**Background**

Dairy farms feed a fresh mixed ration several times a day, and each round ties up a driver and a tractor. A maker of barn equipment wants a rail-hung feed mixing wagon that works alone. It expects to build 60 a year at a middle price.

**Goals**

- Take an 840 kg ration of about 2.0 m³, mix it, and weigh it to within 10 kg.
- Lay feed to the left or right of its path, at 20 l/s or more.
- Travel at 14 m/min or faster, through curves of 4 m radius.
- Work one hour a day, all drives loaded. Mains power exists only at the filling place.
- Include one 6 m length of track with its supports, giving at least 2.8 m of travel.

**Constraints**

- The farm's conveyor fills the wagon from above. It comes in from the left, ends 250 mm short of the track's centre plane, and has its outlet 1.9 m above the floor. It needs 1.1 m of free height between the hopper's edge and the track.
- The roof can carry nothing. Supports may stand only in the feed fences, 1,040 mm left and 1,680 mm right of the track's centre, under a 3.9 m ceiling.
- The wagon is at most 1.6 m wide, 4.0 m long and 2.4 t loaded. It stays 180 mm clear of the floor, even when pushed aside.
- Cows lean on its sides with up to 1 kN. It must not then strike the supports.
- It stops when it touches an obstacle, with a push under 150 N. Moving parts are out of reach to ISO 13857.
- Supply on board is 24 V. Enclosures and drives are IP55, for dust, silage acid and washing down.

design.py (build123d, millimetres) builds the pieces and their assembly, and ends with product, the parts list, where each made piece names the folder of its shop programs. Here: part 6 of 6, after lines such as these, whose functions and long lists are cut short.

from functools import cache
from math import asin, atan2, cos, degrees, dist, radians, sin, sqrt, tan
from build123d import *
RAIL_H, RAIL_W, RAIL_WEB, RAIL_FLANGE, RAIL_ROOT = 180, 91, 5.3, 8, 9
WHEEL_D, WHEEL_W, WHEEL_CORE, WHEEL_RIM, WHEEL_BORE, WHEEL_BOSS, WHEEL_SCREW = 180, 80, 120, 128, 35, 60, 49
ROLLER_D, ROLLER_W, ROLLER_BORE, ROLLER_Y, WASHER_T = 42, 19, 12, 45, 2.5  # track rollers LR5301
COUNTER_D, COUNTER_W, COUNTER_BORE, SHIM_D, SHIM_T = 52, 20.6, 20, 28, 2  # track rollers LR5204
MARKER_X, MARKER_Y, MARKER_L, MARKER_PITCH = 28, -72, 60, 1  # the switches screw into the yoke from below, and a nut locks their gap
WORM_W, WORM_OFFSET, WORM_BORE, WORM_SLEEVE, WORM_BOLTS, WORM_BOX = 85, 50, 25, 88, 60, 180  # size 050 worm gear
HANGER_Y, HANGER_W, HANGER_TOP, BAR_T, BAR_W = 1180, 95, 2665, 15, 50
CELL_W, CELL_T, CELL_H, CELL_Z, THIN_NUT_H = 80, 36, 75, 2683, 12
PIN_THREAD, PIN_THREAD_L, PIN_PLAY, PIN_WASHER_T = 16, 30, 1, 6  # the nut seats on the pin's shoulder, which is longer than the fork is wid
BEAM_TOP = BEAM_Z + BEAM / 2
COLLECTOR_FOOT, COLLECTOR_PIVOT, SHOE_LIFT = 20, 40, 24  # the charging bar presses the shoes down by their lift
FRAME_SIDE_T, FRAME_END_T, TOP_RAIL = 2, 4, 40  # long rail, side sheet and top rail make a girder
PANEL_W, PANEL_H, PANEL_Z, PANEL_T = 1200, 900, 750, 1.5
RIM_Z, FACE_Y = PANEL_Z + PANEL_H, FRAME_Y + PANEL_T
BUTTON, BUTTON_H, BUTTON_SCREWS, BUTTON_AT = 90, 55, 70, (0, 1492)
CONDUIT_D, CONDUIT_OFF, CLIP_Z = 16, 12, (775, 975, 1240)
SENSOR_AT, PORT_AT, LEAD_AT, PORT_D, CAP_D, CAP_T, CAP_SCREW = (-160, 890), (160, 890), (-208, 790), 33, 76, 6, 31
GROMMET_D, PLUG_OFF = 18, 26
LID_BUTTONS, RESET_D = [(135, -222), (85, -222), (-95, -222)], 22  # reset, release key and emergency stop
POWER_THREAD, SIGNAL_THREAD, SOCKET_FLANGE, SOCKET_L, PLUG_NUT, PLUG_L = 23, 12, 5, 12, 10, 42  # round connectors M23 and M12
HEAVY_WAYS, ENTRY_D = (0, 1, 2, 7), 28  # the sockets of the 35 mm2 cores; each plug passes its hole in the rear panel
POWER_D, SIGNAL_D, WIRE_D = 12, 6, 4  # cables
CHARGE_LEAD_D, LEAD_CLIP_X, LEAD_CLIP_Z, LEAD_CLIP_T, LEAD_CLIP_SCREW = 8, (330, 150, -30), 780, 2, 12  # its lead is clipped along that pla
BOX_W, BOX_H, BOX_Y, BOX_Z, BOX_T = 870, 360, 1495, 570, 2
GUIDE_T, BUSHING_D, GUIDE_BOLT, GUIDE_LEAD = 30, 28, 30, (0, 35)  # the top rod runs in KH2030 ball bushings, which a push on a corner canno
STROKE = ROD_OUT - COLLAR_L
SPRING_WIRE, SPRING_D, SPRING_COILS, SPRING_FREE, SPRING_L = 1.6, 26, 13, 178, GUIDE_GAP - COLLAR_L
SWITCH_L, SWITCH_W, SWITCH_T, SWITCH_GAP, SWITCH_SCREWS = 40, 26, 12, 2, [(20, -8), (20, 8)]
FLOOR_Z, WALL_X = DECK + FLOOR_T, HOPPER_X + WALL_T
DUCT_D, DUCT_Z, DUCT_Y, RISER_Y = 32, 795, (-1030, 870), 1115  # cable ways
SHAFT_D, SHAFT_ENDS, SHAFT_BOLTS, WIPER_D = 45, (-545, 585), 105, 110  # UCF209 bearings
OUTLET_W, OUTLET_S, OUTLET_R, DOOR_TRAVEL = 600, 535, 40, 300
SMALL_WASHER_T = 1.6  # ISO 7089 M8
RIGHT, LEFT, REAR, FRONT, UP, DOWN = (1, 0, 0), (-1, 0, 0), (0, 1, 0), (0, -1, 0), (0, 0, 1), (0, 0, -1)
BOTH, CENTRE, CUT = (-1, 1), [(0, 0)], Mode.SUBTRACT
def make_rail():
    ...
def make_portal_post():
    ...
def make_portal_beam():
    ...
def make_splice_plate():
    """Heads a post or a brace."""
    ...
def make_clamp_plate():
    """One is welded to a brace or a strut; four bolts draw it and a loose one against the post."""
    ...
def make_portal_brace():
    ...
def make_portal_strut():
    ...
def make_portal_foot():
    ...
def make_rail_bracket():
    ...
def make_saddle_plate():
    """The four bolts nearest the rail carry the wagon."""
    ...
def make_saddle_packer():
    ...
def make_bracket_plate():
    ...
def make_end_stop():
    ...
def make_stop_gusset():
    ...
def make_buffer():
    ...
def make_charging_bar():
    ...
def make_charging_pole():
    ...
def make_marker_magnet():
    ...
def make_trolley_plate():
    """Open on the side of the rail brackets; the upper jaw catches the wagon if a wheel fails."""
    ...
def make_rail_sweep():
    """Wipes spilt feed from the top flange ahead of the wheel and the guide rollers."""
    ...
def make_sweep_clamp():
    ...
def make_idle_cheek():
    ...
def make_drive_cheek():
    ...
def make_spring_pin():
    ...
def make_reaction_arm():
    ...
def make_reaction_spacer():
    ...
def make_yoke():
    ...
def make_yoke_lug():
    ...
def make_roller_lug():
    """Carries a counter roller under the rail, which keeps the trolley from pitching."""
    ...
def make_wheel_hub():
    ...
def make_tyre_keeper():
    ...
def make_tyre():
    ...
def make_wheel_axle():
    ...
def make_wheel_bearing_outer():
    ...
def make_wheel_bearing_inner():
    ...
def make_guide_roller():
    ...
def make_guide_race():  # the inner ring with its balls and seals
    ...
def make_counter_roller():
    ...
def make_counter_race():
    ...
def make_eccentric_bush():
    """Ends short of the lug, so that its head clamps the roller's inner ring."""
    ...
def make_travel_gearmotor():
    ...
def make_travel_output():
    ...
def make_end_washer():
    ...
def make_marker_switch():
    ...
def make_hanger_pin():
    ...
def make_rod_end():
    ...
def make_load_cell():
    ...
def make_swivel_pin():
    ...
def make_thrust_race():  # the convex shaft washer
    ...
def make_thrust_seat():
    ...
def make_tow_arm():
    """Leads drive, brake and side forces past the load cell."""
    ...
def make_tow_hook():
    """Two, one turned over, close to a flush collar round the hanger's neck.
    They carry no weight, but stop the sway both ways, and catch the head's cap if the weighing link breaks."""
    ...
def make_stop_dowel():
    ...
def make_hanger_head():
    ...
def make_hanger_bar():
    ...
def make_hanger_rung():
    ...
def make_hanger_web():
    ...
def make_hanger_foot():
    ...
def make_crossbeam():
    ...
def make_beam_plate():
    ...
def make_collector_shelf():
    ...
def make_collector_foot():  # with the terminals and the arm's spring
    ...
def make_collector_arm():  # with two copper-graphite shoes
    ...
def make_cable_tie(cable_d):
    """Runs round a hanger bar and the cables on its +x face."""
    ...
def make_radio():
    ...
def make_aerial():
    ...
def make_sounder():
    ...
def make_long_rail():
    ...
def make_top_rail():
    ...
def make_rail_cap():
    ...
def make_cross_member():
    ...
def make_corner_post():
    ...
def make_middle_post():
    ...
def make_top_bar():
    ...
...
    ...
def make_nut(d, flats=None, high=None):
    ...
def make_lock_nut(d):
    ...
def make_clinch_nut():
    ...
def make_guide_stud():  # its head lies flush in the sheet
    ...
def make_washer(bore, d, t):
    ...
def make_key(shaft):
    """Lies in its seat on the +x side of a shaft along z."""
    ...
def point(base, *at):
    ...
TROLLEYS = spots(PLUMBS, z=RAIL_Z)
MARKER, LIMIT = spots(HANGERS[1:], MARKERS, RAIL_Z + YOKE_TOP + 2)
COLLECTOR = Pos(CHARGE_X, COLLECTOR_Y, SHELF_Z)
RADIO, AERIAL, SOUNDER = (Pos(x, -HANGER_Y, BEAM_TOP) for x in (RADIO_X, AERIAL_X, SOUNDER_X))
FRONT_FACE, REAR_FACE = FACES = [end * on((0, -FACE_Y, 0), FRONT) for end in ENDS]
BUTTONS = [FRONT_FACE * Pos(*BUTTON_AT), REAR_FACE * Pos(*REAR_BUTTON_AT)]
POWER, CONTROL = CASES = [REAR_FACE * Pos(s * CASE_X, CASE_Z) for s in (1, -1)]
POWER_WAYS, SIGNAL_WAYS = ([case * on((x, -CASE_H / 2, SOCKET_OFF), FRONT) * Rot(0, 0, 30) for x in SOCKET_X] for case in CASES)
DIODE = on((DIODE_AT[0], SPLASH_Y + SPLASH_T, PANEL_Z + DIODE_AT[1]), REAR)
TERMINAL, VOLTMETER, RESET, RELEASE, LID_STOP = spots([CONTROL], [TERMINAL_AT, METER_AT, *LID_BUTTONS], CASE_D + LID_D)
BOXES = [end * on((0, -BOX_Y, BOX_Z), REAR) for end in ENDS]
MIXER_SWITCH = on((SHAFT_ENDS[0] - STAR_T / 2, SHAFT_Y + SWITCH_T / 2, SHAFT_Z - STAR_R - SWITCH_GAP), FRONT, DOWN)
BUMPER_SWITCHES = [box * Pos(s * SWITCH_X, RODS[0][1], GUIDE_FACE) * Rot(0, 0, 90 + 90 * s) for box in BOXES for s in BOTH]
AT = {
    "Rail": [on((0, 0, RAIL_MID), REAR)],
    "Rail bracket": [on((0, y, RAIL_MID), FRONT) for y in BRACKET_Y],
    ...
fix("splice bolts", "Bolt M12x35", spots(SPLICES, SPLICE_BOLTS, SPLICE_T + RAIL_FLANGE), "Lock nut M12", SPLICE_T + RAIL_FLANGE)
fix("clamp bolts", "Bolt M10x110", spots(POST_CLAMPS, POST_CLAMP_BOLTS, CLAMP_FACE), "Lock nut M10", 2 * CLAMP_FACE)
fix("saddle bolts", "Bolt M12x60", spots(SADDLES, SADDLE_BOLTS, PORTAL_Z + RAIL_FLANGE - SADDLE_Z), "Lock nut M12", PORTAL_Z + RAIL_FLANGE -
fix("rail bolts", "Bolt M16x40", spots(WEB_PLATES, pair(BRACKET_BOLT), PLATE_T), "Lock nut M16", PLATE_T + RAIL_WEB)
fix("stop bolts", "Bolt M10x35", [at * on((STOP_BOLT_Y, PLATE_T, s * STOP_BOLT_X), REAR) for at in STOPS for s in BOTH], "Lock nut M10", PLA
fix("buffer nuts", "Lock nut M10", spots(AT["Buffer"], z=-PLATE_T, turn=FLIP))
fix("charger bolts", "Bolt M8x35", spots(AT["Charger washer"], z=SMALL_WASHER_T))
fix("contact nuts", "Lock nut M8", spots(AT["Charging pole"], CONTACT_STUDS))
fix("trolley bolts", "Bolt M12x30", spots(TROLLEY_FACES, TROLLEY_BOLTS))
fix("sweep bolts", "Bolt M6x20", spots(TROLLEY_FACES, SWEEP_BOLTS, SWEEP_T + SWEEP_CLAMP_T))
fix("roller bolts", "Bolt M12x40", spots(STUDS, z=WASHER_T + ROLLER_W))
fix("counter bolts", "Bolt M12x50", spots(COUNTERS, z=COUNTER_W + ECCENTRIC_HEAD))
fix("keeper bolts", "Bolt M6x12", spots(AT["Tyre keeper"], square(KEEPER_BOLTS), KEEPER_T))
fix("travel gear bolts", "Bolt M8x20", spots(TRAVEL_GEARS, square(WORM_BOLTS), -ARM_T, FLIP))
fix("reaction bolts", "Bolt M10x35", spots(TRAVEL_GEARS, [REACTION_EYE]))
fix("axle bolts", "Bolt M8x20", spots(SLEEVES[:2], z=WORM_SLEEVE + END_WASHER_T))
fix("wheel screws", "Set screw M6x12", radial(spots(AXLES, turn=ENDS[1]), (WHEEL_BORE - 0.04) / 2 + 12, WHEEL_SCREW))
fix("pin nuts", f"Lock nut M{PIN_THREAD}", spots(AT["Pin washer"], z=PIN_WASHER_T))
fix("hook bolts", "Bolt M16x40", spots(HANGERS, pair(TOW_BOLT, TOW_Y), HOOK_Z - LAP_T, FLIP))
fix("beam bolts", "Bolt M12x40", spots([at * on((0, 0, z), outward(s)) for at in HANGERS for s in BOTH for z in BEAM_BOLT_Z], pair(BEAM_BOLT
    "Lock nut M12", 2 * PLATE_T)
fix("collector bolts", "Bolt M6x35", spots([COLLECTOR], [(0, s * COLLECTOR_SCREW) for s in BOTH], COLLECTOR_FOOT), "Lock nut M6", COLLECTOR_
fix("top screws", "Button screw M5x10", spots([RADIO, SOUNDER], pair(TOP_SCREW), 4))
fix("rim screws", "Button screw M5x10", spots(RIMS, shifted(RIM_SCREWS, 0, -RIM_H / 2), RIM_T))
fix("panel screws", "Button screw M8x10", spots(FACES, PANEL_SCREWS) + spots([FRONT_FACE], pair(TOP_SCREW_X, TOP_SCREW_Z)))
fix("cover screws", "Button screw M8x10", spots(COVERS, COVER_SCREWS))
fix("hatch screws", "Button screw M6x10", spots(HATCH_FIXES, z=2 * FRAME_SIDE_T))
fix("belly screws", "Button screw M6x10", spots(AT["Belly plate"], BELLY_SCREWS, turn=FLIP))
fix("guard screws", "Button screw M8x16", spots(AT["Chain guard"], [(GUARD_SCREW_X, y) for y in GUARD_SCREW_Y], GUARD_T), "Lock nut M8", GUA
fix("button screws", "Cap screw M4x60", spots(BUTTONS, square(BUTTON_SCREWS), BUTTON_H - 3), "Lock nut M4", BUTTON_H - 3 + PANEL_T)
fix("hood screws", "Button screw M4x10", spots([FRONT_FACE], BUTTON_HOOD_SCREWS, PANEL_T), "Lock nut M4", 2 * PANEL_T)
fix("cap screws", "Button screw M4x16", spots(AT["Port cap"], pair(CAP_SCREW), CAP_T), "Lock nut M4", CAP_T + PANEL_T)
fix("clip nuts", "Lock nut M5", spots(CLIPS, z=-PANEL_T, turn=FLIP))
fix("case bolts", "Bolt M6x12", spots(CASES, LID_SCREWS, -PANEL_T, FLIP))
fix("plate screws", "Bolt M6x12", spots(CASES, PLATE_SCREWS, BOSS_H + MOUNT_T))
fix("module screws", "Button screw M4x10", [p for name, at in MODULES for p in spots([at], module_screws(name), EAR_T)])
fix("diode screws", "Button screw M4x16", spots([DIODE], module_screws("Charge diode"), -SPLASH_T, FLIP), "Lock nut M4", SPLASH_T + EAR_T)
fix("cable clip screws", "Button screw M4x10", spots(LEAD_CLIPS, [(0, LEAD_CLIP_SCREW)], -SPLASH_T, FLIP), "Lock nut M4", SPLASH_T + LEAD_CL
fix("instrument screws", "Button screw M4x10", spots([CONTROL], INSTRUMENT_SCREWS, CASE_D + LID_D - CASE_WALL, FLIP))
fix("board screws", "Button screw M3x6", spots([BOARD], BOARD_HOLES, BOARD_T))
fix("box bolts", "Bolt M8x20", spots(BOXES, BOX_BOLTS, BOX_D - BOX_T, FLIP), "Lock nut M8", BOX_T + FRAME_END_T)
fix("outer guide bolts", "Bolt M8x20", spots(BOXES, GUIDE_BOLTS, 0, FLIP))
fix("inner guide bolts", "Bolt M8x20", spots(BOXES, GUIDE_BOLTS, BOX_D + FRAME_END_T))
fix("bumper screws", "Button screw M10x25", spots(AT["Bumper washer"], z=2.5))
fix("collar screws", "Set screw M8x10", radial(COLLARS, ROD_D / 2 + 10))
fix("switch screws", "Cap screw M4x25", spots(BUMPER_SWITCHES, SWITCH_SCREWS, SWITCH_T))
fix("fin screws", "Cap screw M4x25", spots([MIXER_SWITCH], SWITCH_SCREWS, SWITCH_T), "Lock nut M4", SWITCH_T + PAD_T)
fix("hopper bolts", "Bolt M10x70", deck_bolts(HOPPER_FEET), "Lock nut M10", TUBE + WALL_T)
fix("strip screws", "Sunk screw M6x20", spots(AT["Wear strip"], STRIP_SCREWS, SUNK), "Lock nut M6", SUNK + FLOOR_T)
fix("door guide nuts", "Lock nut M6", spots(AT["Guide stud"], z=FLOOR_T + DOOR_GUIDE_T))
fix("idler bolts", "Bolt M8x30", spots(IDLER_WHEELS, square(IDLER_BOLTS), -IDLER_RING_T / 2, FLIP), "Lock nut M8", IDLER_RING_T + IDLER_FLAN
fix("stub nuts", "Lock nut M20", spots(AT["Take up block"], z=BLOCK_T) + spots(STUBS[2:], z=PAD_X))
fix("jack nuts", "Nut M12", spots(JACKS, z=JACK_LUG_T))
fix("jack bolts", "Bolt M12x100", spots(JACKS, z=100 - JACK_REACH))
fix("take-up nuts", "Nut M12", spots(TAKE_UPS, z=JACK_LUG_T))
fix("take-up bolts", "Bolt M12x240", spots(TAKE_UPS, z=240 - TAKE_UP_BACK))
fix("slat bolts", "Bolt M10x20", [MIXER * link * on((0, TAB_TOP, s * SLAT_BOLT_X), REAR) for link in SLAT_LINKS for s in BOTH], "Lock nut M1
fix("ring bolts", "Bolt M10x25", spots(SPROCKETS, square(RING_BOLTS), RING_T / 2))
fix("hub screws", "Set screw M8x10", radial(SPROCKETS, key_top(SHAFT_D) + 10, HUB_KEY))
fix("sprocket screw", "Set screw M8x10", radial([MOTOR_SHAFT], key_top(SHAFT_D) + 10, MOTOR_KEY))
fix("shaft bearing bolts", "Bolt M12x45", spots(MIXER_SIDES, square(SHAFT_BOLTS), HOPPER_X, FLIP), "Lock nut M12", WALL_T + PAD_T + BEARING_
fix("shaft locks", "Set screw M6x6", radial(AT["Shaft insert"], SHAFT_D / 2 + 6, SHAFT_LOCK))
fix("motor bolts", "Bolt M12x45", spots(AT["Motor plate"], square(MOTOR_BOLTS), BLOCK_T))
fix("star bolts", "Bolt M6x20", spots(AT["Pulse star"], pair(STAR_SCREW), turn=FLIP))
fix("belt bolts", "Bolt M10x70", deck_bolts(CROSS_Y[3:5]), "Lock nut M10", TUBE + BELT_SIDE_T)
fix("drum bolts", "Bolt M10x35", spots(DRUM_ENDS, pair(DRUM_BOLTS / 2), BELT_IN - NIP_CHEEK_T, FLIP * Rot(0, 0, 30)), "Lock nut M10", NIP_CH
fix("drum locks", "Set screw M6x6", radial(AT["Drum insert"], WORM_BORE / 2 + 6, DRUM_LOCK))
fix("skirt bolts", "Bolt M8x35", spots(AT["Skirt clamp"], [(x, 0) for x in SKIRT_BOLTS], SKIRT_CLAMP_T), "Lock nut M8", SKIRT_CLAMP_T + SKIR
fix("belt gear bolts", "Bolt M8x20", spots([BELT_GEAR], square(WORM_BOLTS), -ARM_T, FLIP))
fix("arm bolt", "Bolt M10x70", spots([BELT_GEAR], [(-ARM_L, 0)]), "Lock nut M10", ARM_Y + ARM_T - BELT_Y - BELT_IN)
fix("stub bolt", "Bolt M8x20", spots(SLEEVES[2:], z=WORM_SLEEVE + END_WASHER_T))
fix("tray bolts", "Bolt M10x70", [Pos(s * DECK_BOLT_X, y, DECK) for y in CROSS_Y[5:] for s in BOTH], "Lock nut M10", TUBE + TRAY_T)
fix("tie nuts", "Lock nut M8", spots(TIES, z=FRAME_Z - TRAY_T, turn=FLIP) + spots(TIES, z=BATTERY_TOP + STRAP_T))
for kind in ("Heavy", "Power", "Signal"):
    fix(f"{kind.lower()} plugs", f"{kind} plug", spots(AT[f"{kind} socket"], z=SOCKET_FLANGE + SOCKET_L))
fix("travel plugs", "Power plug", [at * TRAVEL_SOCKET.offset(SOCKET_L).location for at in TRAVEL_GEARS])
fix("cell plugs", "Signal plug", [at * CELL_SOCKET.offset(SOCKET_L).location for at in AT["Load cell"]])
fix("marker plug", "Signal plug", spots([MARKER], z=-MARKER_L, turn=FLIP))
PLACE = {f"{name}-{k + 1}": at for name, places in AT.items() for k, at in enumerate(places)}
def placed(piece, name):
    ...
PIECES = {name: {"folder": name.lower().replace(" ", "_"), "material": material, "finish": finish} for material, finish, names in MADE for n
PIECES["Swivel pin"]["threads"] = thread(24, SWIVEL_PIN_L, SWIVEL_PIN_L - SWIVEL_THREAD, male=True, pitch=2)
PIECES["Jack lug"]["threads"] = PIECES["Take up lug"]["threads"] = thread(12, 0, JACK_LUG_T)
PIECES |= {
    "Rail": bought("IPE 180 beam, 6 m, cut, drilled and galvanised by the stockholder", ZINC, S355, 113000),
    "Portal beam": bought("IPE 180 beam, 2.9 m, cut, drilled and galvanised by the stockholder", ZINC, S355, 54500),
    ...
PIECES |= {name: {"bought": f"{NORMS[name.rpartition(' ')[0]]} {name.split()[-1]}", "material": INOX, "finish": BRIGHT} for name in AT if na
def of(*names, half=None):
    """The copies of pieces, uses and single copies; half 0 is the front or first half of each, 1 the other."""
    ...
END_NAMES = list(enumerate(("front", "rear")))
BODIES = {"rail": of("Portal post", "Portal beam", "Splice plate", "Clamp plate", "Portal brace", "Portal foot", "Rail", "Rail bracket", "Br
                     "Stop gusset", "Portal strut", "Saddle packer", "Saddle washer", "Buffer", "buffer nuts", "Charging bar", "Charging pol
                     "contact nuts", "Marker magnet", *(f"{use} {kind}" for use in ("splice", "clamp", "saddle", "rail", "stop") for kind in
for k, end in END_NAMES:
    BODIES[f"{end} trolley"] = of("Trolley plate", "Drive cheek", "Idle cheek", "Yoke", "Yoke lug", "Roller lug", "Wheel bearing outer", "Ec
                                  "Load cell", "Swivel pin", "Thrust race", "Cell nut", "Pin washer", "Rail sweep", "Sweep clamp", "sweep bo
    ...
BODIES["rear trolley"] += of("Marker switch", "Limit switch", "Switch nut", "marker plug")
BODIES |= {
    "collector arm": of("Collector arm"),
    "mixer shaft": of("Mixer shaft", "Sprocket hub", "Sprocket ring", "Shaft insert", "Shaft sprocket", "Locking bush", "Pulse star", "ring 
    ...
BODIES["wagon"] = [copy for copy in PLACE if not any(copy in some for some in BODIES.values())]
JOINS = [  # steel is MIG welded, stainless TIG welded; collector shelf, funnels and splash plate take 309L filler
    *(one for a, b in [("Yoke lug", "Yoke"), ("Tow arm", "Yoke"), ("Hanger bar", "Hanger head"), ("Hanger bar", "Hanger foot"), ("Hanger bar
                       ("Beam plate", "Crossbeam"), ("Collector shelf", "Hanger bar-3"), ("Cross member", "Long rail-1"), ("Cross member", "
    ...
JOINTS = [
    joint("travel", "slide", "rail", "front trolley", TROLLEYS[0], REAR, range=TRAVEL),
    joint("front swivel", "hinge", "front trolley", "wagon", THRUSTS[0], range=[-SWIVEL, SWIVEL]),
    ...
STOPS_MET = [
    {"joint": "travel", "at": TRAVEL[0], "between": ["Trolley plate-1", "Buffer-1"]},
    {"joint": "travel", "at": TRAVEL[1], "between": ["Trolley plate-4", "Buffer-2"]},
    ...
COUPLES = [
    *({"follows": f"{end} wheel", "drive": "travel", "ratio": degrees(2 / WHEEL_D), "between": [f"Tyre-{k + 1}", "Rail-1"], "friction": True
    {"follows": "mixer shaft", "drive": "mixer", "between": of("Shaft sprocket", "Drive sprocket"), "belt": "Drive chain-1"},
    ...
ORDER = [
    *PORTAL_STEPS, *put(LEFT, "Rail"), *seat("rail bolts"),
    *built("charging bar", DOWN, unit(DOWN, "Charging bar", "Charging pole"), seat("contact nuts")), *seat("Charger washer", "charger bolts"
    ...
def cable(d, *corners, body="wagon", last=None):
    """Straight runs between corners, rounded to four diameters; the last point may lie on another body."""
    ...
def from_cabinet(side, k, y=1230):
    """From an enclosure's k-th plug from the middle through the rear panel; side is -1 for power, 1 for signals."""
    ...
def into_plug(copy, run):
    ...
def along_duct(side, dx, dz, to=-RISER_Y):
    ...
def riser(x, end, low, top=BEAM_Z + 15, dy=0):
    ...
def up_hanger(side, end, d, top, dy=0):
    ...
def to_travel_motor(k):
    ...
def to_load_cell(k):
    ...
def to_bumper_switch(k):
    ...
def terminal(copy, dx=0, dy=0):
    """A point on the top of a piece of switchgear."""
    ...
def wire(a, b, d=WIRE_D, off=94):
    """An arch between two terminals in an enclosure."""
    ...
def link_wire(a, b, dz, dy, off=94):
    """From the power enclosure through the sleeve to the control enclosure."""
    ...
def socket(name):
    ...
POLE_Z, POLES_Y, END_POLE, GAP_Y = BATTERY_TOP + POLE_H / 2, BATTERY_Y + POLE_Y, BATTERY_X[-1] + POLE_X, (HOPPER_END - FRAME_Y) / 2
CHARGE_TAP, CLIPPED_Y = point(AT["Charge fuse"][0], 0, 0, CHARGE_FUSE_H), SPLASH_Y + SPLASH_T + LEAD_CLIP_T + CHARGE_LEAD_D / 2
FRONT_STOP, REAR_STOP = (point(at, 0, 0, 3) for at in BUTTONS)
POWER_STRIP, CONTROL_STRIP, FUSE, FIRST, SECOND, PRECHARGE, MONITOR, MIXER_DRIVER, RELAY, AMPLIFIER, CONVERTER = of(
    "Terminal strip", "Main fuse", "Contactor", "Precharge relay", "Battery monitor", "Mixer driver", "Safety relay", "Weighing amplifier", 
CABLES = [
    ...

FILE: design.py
    cable(POWER_D, *from_cabinet(-1, 6), *riser(-553, 1, 1250), *to_travel_motor(1), last="rear trolley"),
    cable(POWER_D, *from_cabinet(-1, 8), *along_duct(-1, 0, -6), *riser(-535, -1, 1000), *to_travel_motor(0), last="front trolley"),
    # charging
    cable(CHARGE_LEAD_D, *from_cabinet(-1, 5), *(point(DIODE, 0, 0, z) for z in (120, 30))),
    cable(CHARGE_LEAD_D, CHARGE_TAP, (*CHARGE_TAP[:2], LEAD_CLIP_Z), (CHARGE_TAP[0], CLIPPED_Y, LEAD_CLIP_Z), (LEAD_CLIP_X[-1] - 30, CLIPPED_Y, LEAD_CLIP_Z),
          point(DIODE, -100, -10, 100), *(point(DIODE, -25, 0, z) for z in (100, 30))),
    cable(POWER_D, *(point(DIODE, 25, 0, z) for z in (30, 110)), (-533, 1040, 950), *riser(-533, 1, 1350, dy=14), *up_hanger(-1, 1, POWER_D, 2380, 14), (-80, 1160, 2460), (-45, 1090, 2510),
          *(point(COLLECTOR, 0, y, z) for y, z in ((-100, -110), (-100, COLLECTOR_FOOT / 2), (-35, COLLECTOR_FOOT / 2)))),
    # sensors, radio and sounder
    cable(SIGNAL_D, *from_cabinet(1, 0, 1230), point(MIXER_SWITCH, 240, 0, SWITCH_T / 2), point(MIXER_SWITCH, SWITCH_L, 0, SWITCH_T / 2)),
    cable(SIGNAL_D, *from_cabinet(1, 1, 1185), *along_duct(-1, 0, 6, 30 - RISER_Y), (-553, 30 - RISER_Y, 930), *riser(-553, -1, 1000, BEAM_TOP + 24), (-525, -RISER_Y - 30, BEAM_TOP + 24)),
    cable(WIRE_D, point(RADIO, 50, 0, 6), point(AERIAL, -20, 0, 6)),
    cable(SIGNAL_D, *from_cabinet(1, 3, 1260), (535, 1200, 1000), *riser(536, 1, 1250, dy=14), *to_load_cell(1), last="rear trolley"),
    cable(SIGNAL_D, *from_cabinet(1, 4, 1270), (543, 1210, 1000), *riser(549, 1, 1300), *up_hanger(1, 1, SIGNAL_D, 2480, -12), (90, HANGER_Y - 20, 2580),
          (90, HANGER_Y - 20, 2760), (75, HANGER_Y + 50, 2760), *into_plug(of("marker plug")[0], 40), last="rear trolley"),
    cable(WIRE_D, *(point(LIMIT, 0, 0, -MARKER_L - z) for z in (0, 22)), point(MARKER, 6.5, 0, -MARKER_L - 22), body="rear trolley"),
    cable(SIGNAL_D, *from_cabinet(1, 5), *along_duct(1, -5, 5), *riser(536, -1, 1000, dy=14), *to_load_cell(0), last="front trolley"),
    cable(SIGNAL_D, *from_cabinet(1, 6), *along_duct(1, 5, 5), *riser(549, -1, 1000, BEAM_TOP + 18), point(SOUNDER, 115, 0, 18), point(SOUNDER, 72, 0, 18)),
    cable(SIGNAL_D, *from_cabinet(1, 7), *along_duct(1, -5, -5, GAP_Y + 12), point(FRONT_FACE, *LEAD_AT, -64), point(FRONT_FACE, *LEAD_AT, PLUG_OFF),
          point(AT["Sensor plug"][0], 0, -PLUG_TAIL, PLUG_OFF)),
    # stop circuit
    cable(SIGNAL_D, *from_cabinet(1, 8), *along_duct(1, 5, -5, GAP_Y), (0, GAP_Y, DUCT_Z), (0, GAP_Y, FRONT_STOP[2]), FRONT_STOP),
    cable(SIGNAL_D, point(BUTTONS[0], 0, 8 - BUTTON / 2, CONDUIT_OFF), point(FRONT_FACE, 0, PANEL_Z - 35, CONDUIT_OFF), point(BOXES[0], SWITCH_X - 33, 145, 90), *to_bumper_switch(0)),
    cable(SIGNAL_D, *from_cabinet(1, 2, 1250), (70, 1250, 810), (-420, 1250, 810), (REAR_STOP[0], FACE_Y - 90, 830), *(point(BUTTONS[1], 0, 3.1, z) for z in (-90, 3))),
    cable(SIGNAL_D, point(BUTTONS[1], 0, -3.1, 3), point(BUTTONS[1], 0, -3.1, -50), point(BOXES[1], REAR_STOP[0], GUIDE_LEAD[1], 240),
          *(point(BOXES[1], *GUIDE_LEAD, z) for z in (240, 90)), *to_bumper_switch(1)),
    *(cable(SIGNAL_D, *(point(at, SWITCH_L, 0, SWITCH_T / 2) for at in BUMPER_SWITCHES[k:k + 2])) for k in (0, 2)),
    # from the sockets to the terminal strips
    *(cable(d, point(at, 0, 0, -9), point(at, 0, 0, -75)) for d, ways in ((POWER_D, POWER_WAYS), (SIGNAL_D, SIGNAL_WAYS)) for at in ways),
    # power enclosure: strip, fuse, contactors, drivers, their returns and the shunt
    *(wire(terminal(a, u, du), terminal(b, v, dv), POWER_D, 126) for a, u, du, b, v, dv in [
        (POWER_STRIP, -135, 0, FUSE, 0, 0), (FUSE, -8, -55, FIRST, 20, 0), (FIRST, -20, -55, SECOND, 15, -55), (SECOND, -15, 0, MIXER_DRIVER, 20, -150),
        (MIXER_DRIVER, -40, -150, POWER_STRIP, -105, 0), (MIXER_DRIVER, -15, -150, POWER_STRIP, -80, 0), (MIXER_DRIVER, 55, -150, POWER_STRIP, 0, 0),
        (MONITOR, -25, 0, POWER_STRIP, -40, 0), (MONITOR, 32, 0, POWER_STRIP, 30, 0)]),
    *(wire(terminal(SECOND, 20 - 15 * (not k), -10 * k), terminal(driver, -35), SIGNAL_D, 102) for k, driver in enumerate(of("Motor driver"))),
    *(wire(terminal(driver, 15 * k), terminal(POWER_STRIP, 90 + 15 * k), 8, 110) for k, driver in enumerate(of("Motor driver"))),  # return, motor cores and bus lie in one loom
    wire(terminal(MIXER_DRIVER, 65, -120), terminal(POWER_STRIP, 50)),
    *(wire(terminal(PRECHARGE, dx), terminal(SECOND, -22, dy)) for dx, dy in ((-15, -40), (15, -15))),
    *(wire(terminal(copy, 0, -20), terminal(POWER_STRIP, x)) for copy, x in ((FIRST, -65), (SECOND, -15))),  # coil and mirror contact
    link_wire(terminal(POWER_STRIP, -50), terminal(CONVERTER, 20), -6, 3),
    link_wire(terminal(POWER_STRIP, -62, -12), terminal(RELAY, 10), 0, 3),
    link_wire(terminal(POWER_STRIP, -27), terminal(CONTROL_STRIP, 60), 6, 3),
    link_wire(terminal(POWER_STRIP, -20, -14), point(VOLTMETER, 0, -20, -35), 0, -4, 88),
    # control enclosure
    *(cable(WIRE_D, terminal(CONTROL_STRIP, x), *(point(at, 0, y, -22) for y in (43, RESET_D / 2))) for (x, _), at in zip(LID_BUTTONS, (RESET, RELEASE, LID_STOP))),
    *(wire(terminal(copy, 0, -70), terminal(CONTROL_STRIP, x)) for copy, x in ((RELAY, 110), (AMPLIFIER, -110), (CONVERTER, 0))),
    *(wire(terminal(copy, dx), socket(name)) for copy, dx, name in (
        (CONVERTER, -20, "supply"), (AMPLIFIER, 0, "bus"), (RELAY, -10, "safety"), (CONTROL_STRIP, 45, "sounder"), (CONTROL_STRIP, -70, "switches"), (CONTROL_STRIP, -50, "positions"))),
    cable(WIRE_D, terminal(CONTROL_STRIP, 70), point(CONTROL, 70, -179, 84), *(point(TERMINAL, 78, y, -22) for y in (-73, -55))),
]

if __name__ == "__main__":
    assembly = Compound(children=[
        *placed(make_rail(), "Rail"),  # Rail
        *placed(make_rail_bracket(), "Rail bracket"),  # Rail bracket
        *placed(make_bracket_plate(), "Bracket plate"),  # Bracket plate
        *placed(make_saddle_plate(), "Saddle plate"),  # Saddle plate
        *placed(make_saddle_packer(), "Saddle packer"),  # Saddle packer
        *placed(make_washer(13, 24, WASHER_T), "Saddle washer"),  # Saddle washer
        *placed(make_portal_post(), "Portal post"),  # Portal post
        *placed(make_portal_beam(), "Portal beam"),  # Portal beam
        *placed(make_splice_plate(), "Splice plate"),  # Splice plate
        *placed(make_clamp_plate(), "Clamp plate"),  # Clamp plate
        *placed(make_portal_brace(), "Portal brace"),  # Portal brace
        *placed(make_portal_strut(), "Portal strut"),  # Portal strut
        *placed(make_portal_foot(), "Portal foot"),  # Portal foot
        *placed(make_end_stop(), "End stop"),  # End stop
        *placed(make_stop_gusset(), "Stop gusset"),  # Stop gusset
        *placed(make_buffer(), "Buffer"),  # Buffer
        *placed(make_charging_bar(), "Charging bar"),  # Charging bar
        *placed(make_charging_pole(), "Charging pole"),  # Charging pole
        *placed(make_washer(8.4, 16, SMALL_WASHER_T), "Charger washer"),  # Charger washer
        *placed(make_marker_magnet(), "Marker magnet"),  # Marker magnet
        *placed(make_trolley_plate(), "Trolley plate"),  # Trolley plate
        *placed(make_drive_cheek(), "Drive cheek"),  # Drive cheek
        *placed(make_idle_cheek(), "Idle cheek"),  # Idle cheek
        *placed(make_spring_pin(), "Spring pin"),  # Spring pin
        *placed(make_yoke(), "Yoke"),  # Yoke
        *placed(make_yoke_lug(), "Yoke lug"),  # Yoke lug
        *placed(make_roller_lug(), "Roller lug"),  # Roller lug
        *placed(make_rail_sweep(), "Rail sweep"),  # Rail sweep
        *placed(make_sweep_clamp(), "Sweep clamp"),  # Sweep clamp
        *placed(make_wheel_hub(), "Wheel hub"),  # Wheel hub
        *placed(make_tyre(), "Tyre"),  # Tyre
        *placed(make_tyre_keeper(), "Tyre keeper"),  # Tyre keeper
        *placed(make_wheel_axle(), "Wheel axle"),  # Wheel axle
        *placed(make_wheel_bearing_outer(), "Wheel bearing outer"),  # Wheel bearing outer
        *placed(make_wheel_bearing_inner(), "Wheel bearing inner"),  # Wheel bearing inner
        *placed(make_guide_roller(), "Guide roller"),  # Guide roller
        *placed(make_guide_race(), "Guide race"),  # Guide race
        *placed(make_washer(13, 24, WASHER_T), "Roller washer"),  # Roller washer
        *placed(make_counter_roller(), "Counter roller"),  # Counter roller
        *placed(make_counter_race(), "Counter race"),  # Counter race

        *placed(make_washer(COUNTER_BORE, SHIM_D, SHIM_T), "Roller shim"),  # Roller shim
        *placed(make_eccentric_bush(), "Eccentric bush"),  # Eccentric bush
        *placed(make_reaction_arm(), "Reaction arm"),  # Reaction arm
        *placed(make_reaction_spacer(), "Reaction spacer"),  # Reaction spacer
        *placed(make_travel_gearmotor(), "Travel gearmotor"),  # Travel gearmotor
        *placed(make_travel_output(), "Travel output"),  # Travel output
        *placed(make_end_washer(), "End washer"),  # End washer
        *placed(make_marker_switch(), "Marker switch"),  # Marker switch
        *placed(make_marker_switch(), "Limit switch"),  # Limit switch
        *placed(make_nut(12, high=6), "Switch nut"),  # Switch nut
        *placed(make_hanger_pin(), "Hanger pin"),  # Hanger pin
        *placed(make_rod_end(), "Rod end"),  # Rod end
        *placed(make_load_cell(), "Load cell"),  # Load cell
        *placed(make_swivel_pin(), "Swivel pin"),  # Swivel pin
        *placed(make_thrust_race(), "Thrust race"),  # Thrust race
        *placed(make_thrust_seat(), "Thrust seat"),  # Thrust seat
        *placed(make_tow_arm(), "Tow arm"),  # Tow arm
        *placed(make_tow_hook(), "Tow hook"),  # Tow hook
        *placed(make_stop_dowel(), "Stop dowel"),  # Stop dowel
        *placed(make_hanger_head(), "Hanger head"),  # Hanger head
        *placed(make_hanger_bar(), "Hanger bar"),  # Hanger bar
        *placed(make_hanger_rung(), "Hanger rung"),  # Hanger rung
        *placed(make_hanger_web(), "Hanger web"),  # Hanger web
        *placed(make_hanger_foot(), "Hanger foot"),  # Hanger foot
        *placed(make_crossbeam(), "Crossbeam"),  # Crossbeam
        *placed(make_beam_plate(), "Beam plate"),  # Beam plate
        *placed(make_collector_shelf(), "Collector shelf"),  # Collector shelf
        *placed(make_collector_foot(), "Collector foot"),  # Collector foot
        *placed(make_collector_arm(), "Collector arm"),  # Collector arm
        *placed(make_cable_tie(SIGNAL_D), "Signal cable tie"),  # Signal cable tie
        *placed(make_cable_tie(POWER_D), "Power cable tie"),  # Power cable tie
        *placed(make_radio(), "Radio"),  # Radio
        *placed(make_aerial(), "Aerial"),  # Aerial
        *placed(make_sounder(), "Sounder"),  # Sounder
        *placed(make_long_rail(), "Long rail"),  # Long rail
        *placed(make_top_rail(), "Top rail"),  # Top rail
        *placed(make_rail_cap(), "Rail cap"),  # Rail cap
        *placed(make_cross_member(), "Cross member"),  # Cross member
        *placed(make_corner_post(), "Corner post"),  # Corner post
        *placed(make_middle_post(), "Middle post"),  # Middle post
        *placed(make_top_bar(), "Top bar"),  # Top bar
        *placed(make_upright(), "Upright"),  # Upright
        *placed(make_frame_side(), "Frame side"),  # Frame side
        *placed(make_hatch_plate(), "Hatch plate"),  # Hatch plate
        *placed(make_spout(), "Spout"),  # Spout
        *placed(make_spout_lid(), "Spout lid"),  # Spout lid
        *placed(make_left_funnel(), "Left funnel"),  # Left funnel
        *placed(make_right_funnel(), "Right funnel"),  # Right funnel
        *placed(make_nip_guard(), "Nip guard"),  # Nip guard
        *placed(make_nip_cheek(), "Nip cheek"),  # Nip cheek
        *placed(make_belly_plate(), "Belly plate"),  # Belly plate
        *placed(make_clinch_nut(), "Clinch nut"),  # Clinch nut
        *placed(make_splash_plate(), "Splash plate"),  # Splash plate
        *placed(make_frame_end(), "Frame end"),  # Frame end
        *placed(make_front_panel(), "Front panel"),  # Front panel
        *placed(make_rear_panel(), "Rear panel"),  # Rear panel
        *placed(make_side_cover(), "Side cover"),  # Side cover
        *placed(make_rim(), "Rim"),  # Rim
        *placed(make_label(), "Label"),  # Label
        *placed(make_type_plate(), "Type plate"),  # Type plate
        *placed(make_vent_plug(), "Vent plug"),  # Vent plug
        *placed(make_button_hood(), "Button hood"),  # Button hood
        *placed(make_stop_button(), "Stop button"),  # Stop button
        *placed(make_stop_knob(), "Stop knob"),  # Stop knob
        *placed(make_conduit(), "Conduit"),  # Conduit
        *placed(make_conduit_clip(), "Conduit clip"),  # Conduit clip
        *placed(make_feed_sensor(), "Feed sensor"),  # Feed sensor
        *placed(make_sensor_plug(), "Sensor plug"),  # Sensor plug
        *placed(make_port_cap(), "Port cap"),  # Port cap
        *placed(make_grommet(GROMMET_D), "Grommet"),  # Grommet
        *placed(make_grommet(ENTRY_D), "Entry grommet"),  # Entry grommet
        *placed(make_hood_tray(), "Hood tray"),  # Hood tray
        *placed(make_hood_side(), "Hood side"),  # Hood side
        *placed(make_hood_rail(), "Hood rail"),  # Hood rail
        *placed(make_hood_stile(), "Hood stile"),  # Hood stile
        *placed(make_power_enclosure(), "Power enclosure"),  # Power enclosure
        *placed(make_control_enclosure(), "Control enclosure"),  # Control enclosure
        *placed(make_power_lid(), "Power lid"),  # Power lid
        *placed(make_control_lid(), "Control lid"),  # Control lid
        *placed(make_lid_screw(), "Lid screw"),  # Lid screw
        *placed(make_terminal(), "Terminal"),  # Terminal
        *placed(make_terminal_display(), "Terminal display"),  # Terminal display
        *placed(make_terminal_keypad(), "Terminal keypad"),  # Terminal keypad
        *placed(make_meter(), "Meter"),  # Meter
        *placed(make_reset_button(), "Reset button"),  # Reset button
        *placed(make_release_switch(), "Release switch"),  # Release switch
        *placed(make_lid_stop(), "Lid stop"),  # Lid stop
        *placed(make_nut(RESET_D, 27, 7), "Button nut"),  # Button nut
        *placed(make_power_plate(), "Power plate"),  # Power plate
        *placed(make_control_plate(), "Control plate"),  # Control plate
        *placed(make_terminal_strip(), "Terminal strip"),  # Terminal strip
        *placed(make_main_fuse(), "Main fuse"),  # Main fuse
        *placed(make_contactor(), "Contactor"),  # Contactor
        *placed(make_precharge_relay(), "Precharge relay"),  # Precharge relay
        *placed(make_battery_monitor(), "Battery monitor"),  # Battery monitor
        *placed(make_charge_diode(), "Charge diode"),  # Charge diode
        *placed(make_cable_clip(), "Cable clip"),  # Cable clip
        *placed(make_mixer_driver(), "Mixer driver"),  # Mixer driver
        *placed(make_motor_driver(), "Motor driver"),  # Motor driver
        *placed(make_safety_relay(), "Safety relay"),  # Safety relay
        *placed(make_weighing_amplifier(), "Weighing amplifier"),  # Weighing amplifier
        *placed(make_dc_converter(), "DC converter"),  # DC converter
        *placed(make_controller_board(), "Controller board"),  # Controller board
        *placed(make_standoff(), "Standoff"),  # Standoff
        *placed(make_socket(POWER_THREAD), "Heavy socket"),  # Heavy socket
        *placed(make_socket(POWER_THREAD), "Power socket"),  # Power socket
        *placed(make_socket(SIGNAL_THREAD), "Signal socket"),  # Signal socket
        *placed(make_plug(POWER_THREAD, POWER_D), "Heavy plug"),  # Heavy plug
        *placed(make_plug(POWER_THREAD, POWER_D), "Power plug"),  # Power plug
        *placed(make_plug(SIGNAL_THREAD, SIGNAL_D), "Signal plug"),  # Signal plug
        *placed(make_link_sleeve(), "Link sleeve"),  # Link sleeve
        *placed(make_isolator(), "Isolator"),  # Isolator
        *placed(make_bumper_box(), "Bumper box"),  # Bumper box
        *placed(make_box_cheek(), "Box cheek"),  # Box cheek
        *placed(make_bumper_plate(), "Bumper plate"),  # Bumper plate
        *placed(make_bumper_backing(), "Bumper backing"),  # Bumper backing
        *placed(make_bumper_bow(), "Bumper bow"),  # Bumper bow
        *placed(make_bow_plug(), "Bow plug"),  # Bow plug
        *placed(make_small_grommet(BOX_T), "Box grommet"),  # Box grommet
        *placed(make_bumper_rod(), "Bumper rod"),  # Bumper rod
        *placed(make_long_bumper_rod(), "Long bumper rod"),  # Long bumper rod
        *placed(make_rod_sleeve(), "Rod sleeve"),  # Rod sleeve
        *placed(make_small_grommet(FRAME_END_T), "Frame grommet"),  # Frame grommet
        *placed(make_guide_block(), "Guide block"),  # Guide block
        *placed(make_rod_guide(), "Rod guide"),  # Rod guide
        *placed(make_ball_bushing(), "Ball bushing"),  # Ball bushing
        *placed(make_rod_collar(), "Rod collar"),  # Rod collar
        *placed(make_bumper_spring(), "Bumper spring"),  # Bumper spring
        *placed(make_proximity_switch(), "Proximity switch"),  # Proximity switch
        *placed(make_right_wall(), "Right wall"),  # Right wall
        *placed(make_left_wall(), "Left wall"),  # Left wall
        *placed(make_trough(), "Trough"),  # Trough
        *placed(make_partition(), "Partition"),  # Partition
        *placed(make_hopper_rib(), "Hopper rib"),  # Hopper rib
        *placed(make_cable_duct(), "Cable duct"),  # Cable duct
        *placed(make_duct_bush(), "Duct bush"),  # Duct bush
        *placed(make_post_rest(), "Post rest"),  # Post rest
        *placed(make_chain_guard(), "Chain guard"),  # Chain guard
        *placed(make_sensor_seal(), "Sensor seal"),  # Sensor seal
        *placed(make_wear_strip(), "Wear strip"),  # Wear strip
        *placed(make_idler_pad(), "Idler pad"),  # Idler pad
        *placed(make_take_up_pad(), "Take up pad"),  # Take up pad
        *placed(make_slot_cover(), "Slot cover"),  # Slot cover
        *placed(make_take_up_lug(), "Take up lug"),  # Take up lug
        *placed(make_take_up_block(), "Take up block"),  # Take up block
        *placed(make_jack_lug(), "Jack lug"),  # Jack lug
        *placed(make_bearing_pad(), "Bearing pad"),  # Bearing pad
        *placed(make_drive_channel(), "Drive channel"),  # Drive channel
        *placed(make_sensor_fin(), "Sensor fin"),  # Sensor fin
        *placed(make_mixer_shaft(), "Mixer shaft"),  # Mixer shaft
        *placed(make_sprocket_hub(), "Sprocket hub"),  # Sprocket hub
        *placed(make_sprocket_ring(), "Sprocket ring"),  # Sprocket ring
        *placed(make_idler_hub(), "Idler hub"),  # Idler hub
        *placed(make_idler_ring(), "Idler ring"),  # Idler ring
        *placed(make_idler_seal(), "Idler seal"),  # Idler seal
        *placed(make_stub_axle(), "Stub axle"),  # Stub axle
        *placed(make_idler_spacer(), "Idler spacer"),  # Idler spacer
        *placed(make_right_chain(), "Right chain"),  # Right chain
        *placed(make_left_chain(), "Left chain"),  # Left chain
        *placed(make_slat(), "Slat"),  # Slat
        *placed(make_wiper(), "Wiper"),  # Wiper
        *placed(make_shaft_bearing(), "Shaft bearing"),  # Shaft bearing
        *placed(make_shaft_insert(), "Shaft insert"),  # Shaft insert
        *placed(make_drive_sprocket(), "Drive sprocket"),  # Drive sprocket
        *placed(make_shaft_sprocket(), "Shaft sprocket"),  # Shaft sprocket
        *placed(make_locking_bush(), "Locking bush"),  # Locking bush
        *placed(make_drive_chain(), "Drive chain"),  # Drive chain
        *placed(make_mixer_gearmotor(), "Mixer gearmotor"),  # Mixer gearmotor
        *placed(make_motor_plate(), "Motor plate"),  # Motor plate
        *placed(make_mixer_output(), "Mixer output"),  # Mixer output
        *placed(make_pulse_star(), "Pulse star"),  # Pulse star
        *placed(make_door(), "Door"),  # Door
        *placed(make_door_rib(), "Door rib"),  # Door rib
        *placed(make_door_guide(), "Door guide"),  # Door guide
        *placed(make_guide_stud(), "Guide stud"),  # Guide stud
        *placed(make_door_seal(), "Door seal"),  # Door seal
        *placed(make_clevis_lug(), "Clevis lug"),  # Clevis lug
        *placed(make_clevis_pin(), "Clevis pin"),  # Clevis pin
        *placed(make_clevis_clip(), "Clevis clip"),  # Clevis clip
        *placed(make_anchor_pad(), "Anchor pad"),  # Anchor pad
        *placed(make_door_actuator(), "Door actuator"),  # Door actuator
        *placed(make_actuator_rod(), "Actuator rod"),  # Actuator rod
        *placed(make_belt_side(), "Belt side"),  # Belt side
        *placed(make_belt_back(), "Belt back"),  # Belt back
        *placed(make_belt_bed(), "Belt bed"),  # Belt bed
        *placed(make_belt_skirt(), "Belt skirt"),  # Belt skirt
        *placed(make_skirt_clamp(), "Skirt clamp"),  # Skirt clamp
        *placed(make_drum_tube(), "Drum tube"),  # Drum tube
        *placed(make_drum_disc(), "Drum disc"),  # Drum disc
        *placed(make_drum_shaft(), "Drum shaft"),  # Drum shaft
        *placed(make_tail_shaft(), "Tail shaft"),  # Tail shaft
        *placed(make_drum_bearing(), "Drum bearing"),  # Drum bearing
        *placed(make_drum_insert(), "Drum insert"),  # Drum insert
        *placed(make_belt(), "Belt"),  # Belt
        *placed(make_belt_gearmotor(), "Belt gearmotor"),  # Belt gearmotor
        *placed(make_belt_output(), "Belt output"),  # Belt output
        *placed(make_torque_arm(), "Torque arm"),  # Torque arm
        *placed(make_arm_spacer(), "Arm spacer"),  # Arm spacer
        *placed(make_battery_tray(), "Battery tray"),  # Battery tray
        *placed(make_battery_stop(), "Battery stop"),  # Battery stop
        *placed(make_battery_pad(), "Battery pad"),  # Battery pad
        *placed(make_battery(), "Battery"),  # Battery
        *placed(make_pole_fuse(), "Pole fuse"),  # Pole fuse
        *placed(make_charge_fuse(), "Charge fuse"),  # Charge fuse
        *placed(make_battery_strap(), "Battery strap"),  # Battery strap
        *placed(make_tie_rod(), "Tie rod"),  # Tie rod
        *placed(make_key(SHAFT_D), "Mixer key"),  # Mixer key
        *placed(make_key(WHEEL_BORE), "Wheel key"),  # Wheel key
        *placed(make_key(WORM_BORE), "Gear key"),  # Gear key
        *placed(make_nut(24, 36, THIN_NUT_H), "Cell nut"),  # Cell nut
        *placed(make_nut(32, 41, 7), "Panel nut"),  # Panel nut
        *placed(make_washer(17, 40, PIN_WASHER_T), "Pin washer"),  # Pin washer
        *placed(make_washer(13, 24, WASHER_T), "Bearing washer"),  # Bearing washer
        *placed(make_washer(10.5, 30, 2.5), "Bumper washer"),  # Bumper washer
        *placed(make_bolt(16, 40), "Bolt M16x40"),  # Bolt M16x40
        *placed(make_lock_nut(16), "Lock nut M16"),  # Lock nut M16
        *placed(make_bolt(10, 35), "Bolt M10x35"),  # Bolt M10x35
        *placed(make_lock_nut(10), "Lock nut M10"),  # Lock nut M10
        *placed(make_bolt(12, 35), "Bolt M12x35"),  # Bolt M12x35
        *placed(make_bolt(10, 110), "Bolt M10x110"),  # Bolt M10x110
        *placed(make_bolt(12, 60), "Bolt M12x60"),  # Bolt M12x60
        *placed(make_bolt(8, 30), "Bolt M8x30"),  # Bolt M8x30
        *placed(make_bolt(10, 20), "Bolt M10x20"),  # Bolt M10x20
        *placed(make_bolt(12, 30), "Bolt M12x30"),  # Bolt M12x30
        *placed(make_bolt(6, 20), "Bolt M6x20"),  # Bolt M6x20
        *placed(make_bolt(12, 50), "Bolt M12x50"),  # Bolt M12x50
        *placed(make_bolt(6, 12), "Bolt M6x12"),  # Bolt M6x12
        *placed(make_set_screw(6, 12), "Set screw M6x12"),  # Set screw M6x12
        *placed(make_bolt(8, 20), "Bolt M8x20"),  # Bolt M8x20
        *placed(make_set_screw(8, 10), "Set screw M8x10"),  # Set screw M8x10
        *placed(make_lock_nut(20), "Lock nut M20"),  # Lock nut M20
        *placed(make_bolt(12, 40), "Bolt M12x40"),  # Bolt M12x40
        *placed(make_lock_nut(12), "Lock nut M12"),  # Lock nut M12
        *placed(make_bolt(6, 35), "Bolt M6x35"),  # Bolt M6x35
        *placed(make_lock_nut(6), "Lock nut M6"),  # Lock nut M6
        *placed(make_button_screw(5, 10), "Button screw M5x10"),  # Button screw M5x10
        *placed(make_button_screw(8, 10), "Button screw M8x10"),  # Button screw M8x10
        *placed(make_button_screw(6, 10), "Button screw M6x10"),  # Button screw M6x10
        *placed(make_button_screw(8, 16), "Button screw M8x16"),  # Button screw M8x16
        *placed(make_lock_nut(8), "Lock nut M8"),  # Lock nut M8
        *placed(make_cap_screw(4, 60), "Cap screw M4x60"),  # Cap screw M4x60
        *placed(make_lock_nut(4), "Lock nut M4"),  # Lock nut M4
        *placed(make_button_screw(4, 16), "Button screw M4x16"),  # Button screw M4x16
        *placed(make_lock_nut(5), "Lock nut M5"),  # Lock nut M5
        *placed(make_button_screw(4, 10), "Button screw M4x10"),  # Button screw M4x10
        *placed(make_button_screw(3, 6), "Button screw M3x6"),  # Button screw M3x6
        *placed(make_button_screw(10, 25), "Button screw M10x25"),  # Button screw M10x25
        *placed(make_cap_screw(4, 25), "Cap screw M4x25"),  # Cap screw M4x25
        *placed(make_bolt(10, 70), "Bolt M10x70"),  # Bolt M10x70
        *placed(make_sunk_screw(6, 20), "Sunk screw M6x20"),  # Sunk screw M6x20
        *placed(make_nut(12), "Nut M12"),  # Nut M12
        *placed(make_bolt(12, 100), "Bolt M12x100"),  # Bolt M12x100
        *placed(make_bolt(12, 240), "Bolt M12x240"),  # Bolt M12x240
        *placed(make_bolt(10, 25), "Bolt M10x25"),  # Bolt M10x25
        *placed(make_bolt(12, 45), "Bolt M12x45"),  # Bolt M12x45
        *placed(make_set_screw(6, 6), "Set screw M6x6"),  # Set screw M6x6
        *placed(make_bolt(8, 35), "Bolt M8x35"),  # Bolt M8x35
    ])

    product = {
        "name": "Rail-hung feed mixing wagon",
        "yearly": 60,
        "pieces": PIECES,
        "bodies": BODIES,
        "joins": JOINS,
        "joints": JOINTS,
        "stops": STOPS_MET,
        "couples": COUPLES,
        "loops": [{"between": ["rail", "rear trolley"], "type": "slot", "at": point(TROLLEYS[1], 0, s * ROLLER_Y, RAIL_FLANGE / 2), "axis": UP, "along": REAR}
                  for s in BOTH],
        "followers": [{"joint": "collector", "between": of("Collector arm", "Charging bar", "Charging pole"), "toward": -1}],
        "springs": [{"copy": copy, "from": ["wagon", point(PLACE[copy], 0, 0, SPRING_L)], "to": [f"{end} bumper", point(PLACE[copy], 0, 0, 0)]}
                    for k, end in END_NAMES for copy in of("Bumper spring", half=k)],
        "drives": [
            {"joint": "travel", "by": ["Travel gearmotor-1", "Travel output-1"], "rated": 960, "peak": 1900, "speed": 267, "brake": True},  # the sum of both trolleys' gearmotors
            {"joint": "mixer", "by": of("Mixer gearmotor", "Mixer output"), "rated": 500, "peak": 900, "speed": 150},
            {"joint": "door", "by": of("Door actuator", "Actuator rod"), "rated": 2000, "peak": 2500, "speed": 15, "brake": True},
            {"joint": "cross belt", "by": of("Belt gearmotor", "Belt output"), "rated": 14, "peak": 28, "speed": 860},
        ],
        "tools": [{"on": "Trough-1", "at": [0, -200, FLOOR_Z], "payload_kg": 840}],
        "carries": [{"on": of("Trough", "Partition"), "newtons": 8240}],
        "cables": CABLES,
        "order": ORDER,
        "show": [
            {"move": {"travel": 1800, "mixer": 270}, "seconds": 1.8},
            {"move": {"door": DOOR_TRAVEL, "mixer": 540, "cross belt": 360}, "seconds": 1},
            {"move": {"travel": 0, "mixer": 1215, "cross belt": 2520}, "seconds": 3, "steady": True},
            {"move": {"front bumper": STROKE, "door": 0}, "seconds": 0.7},
            {"move": {"front bumper": 0}, "seconds": 0.5},
        ],
        "stands": False,
        "mounted": of("Portal foot"),
        "spec": {"grams": 1490000, "volts": 24,
                 "ip": 55},
    }
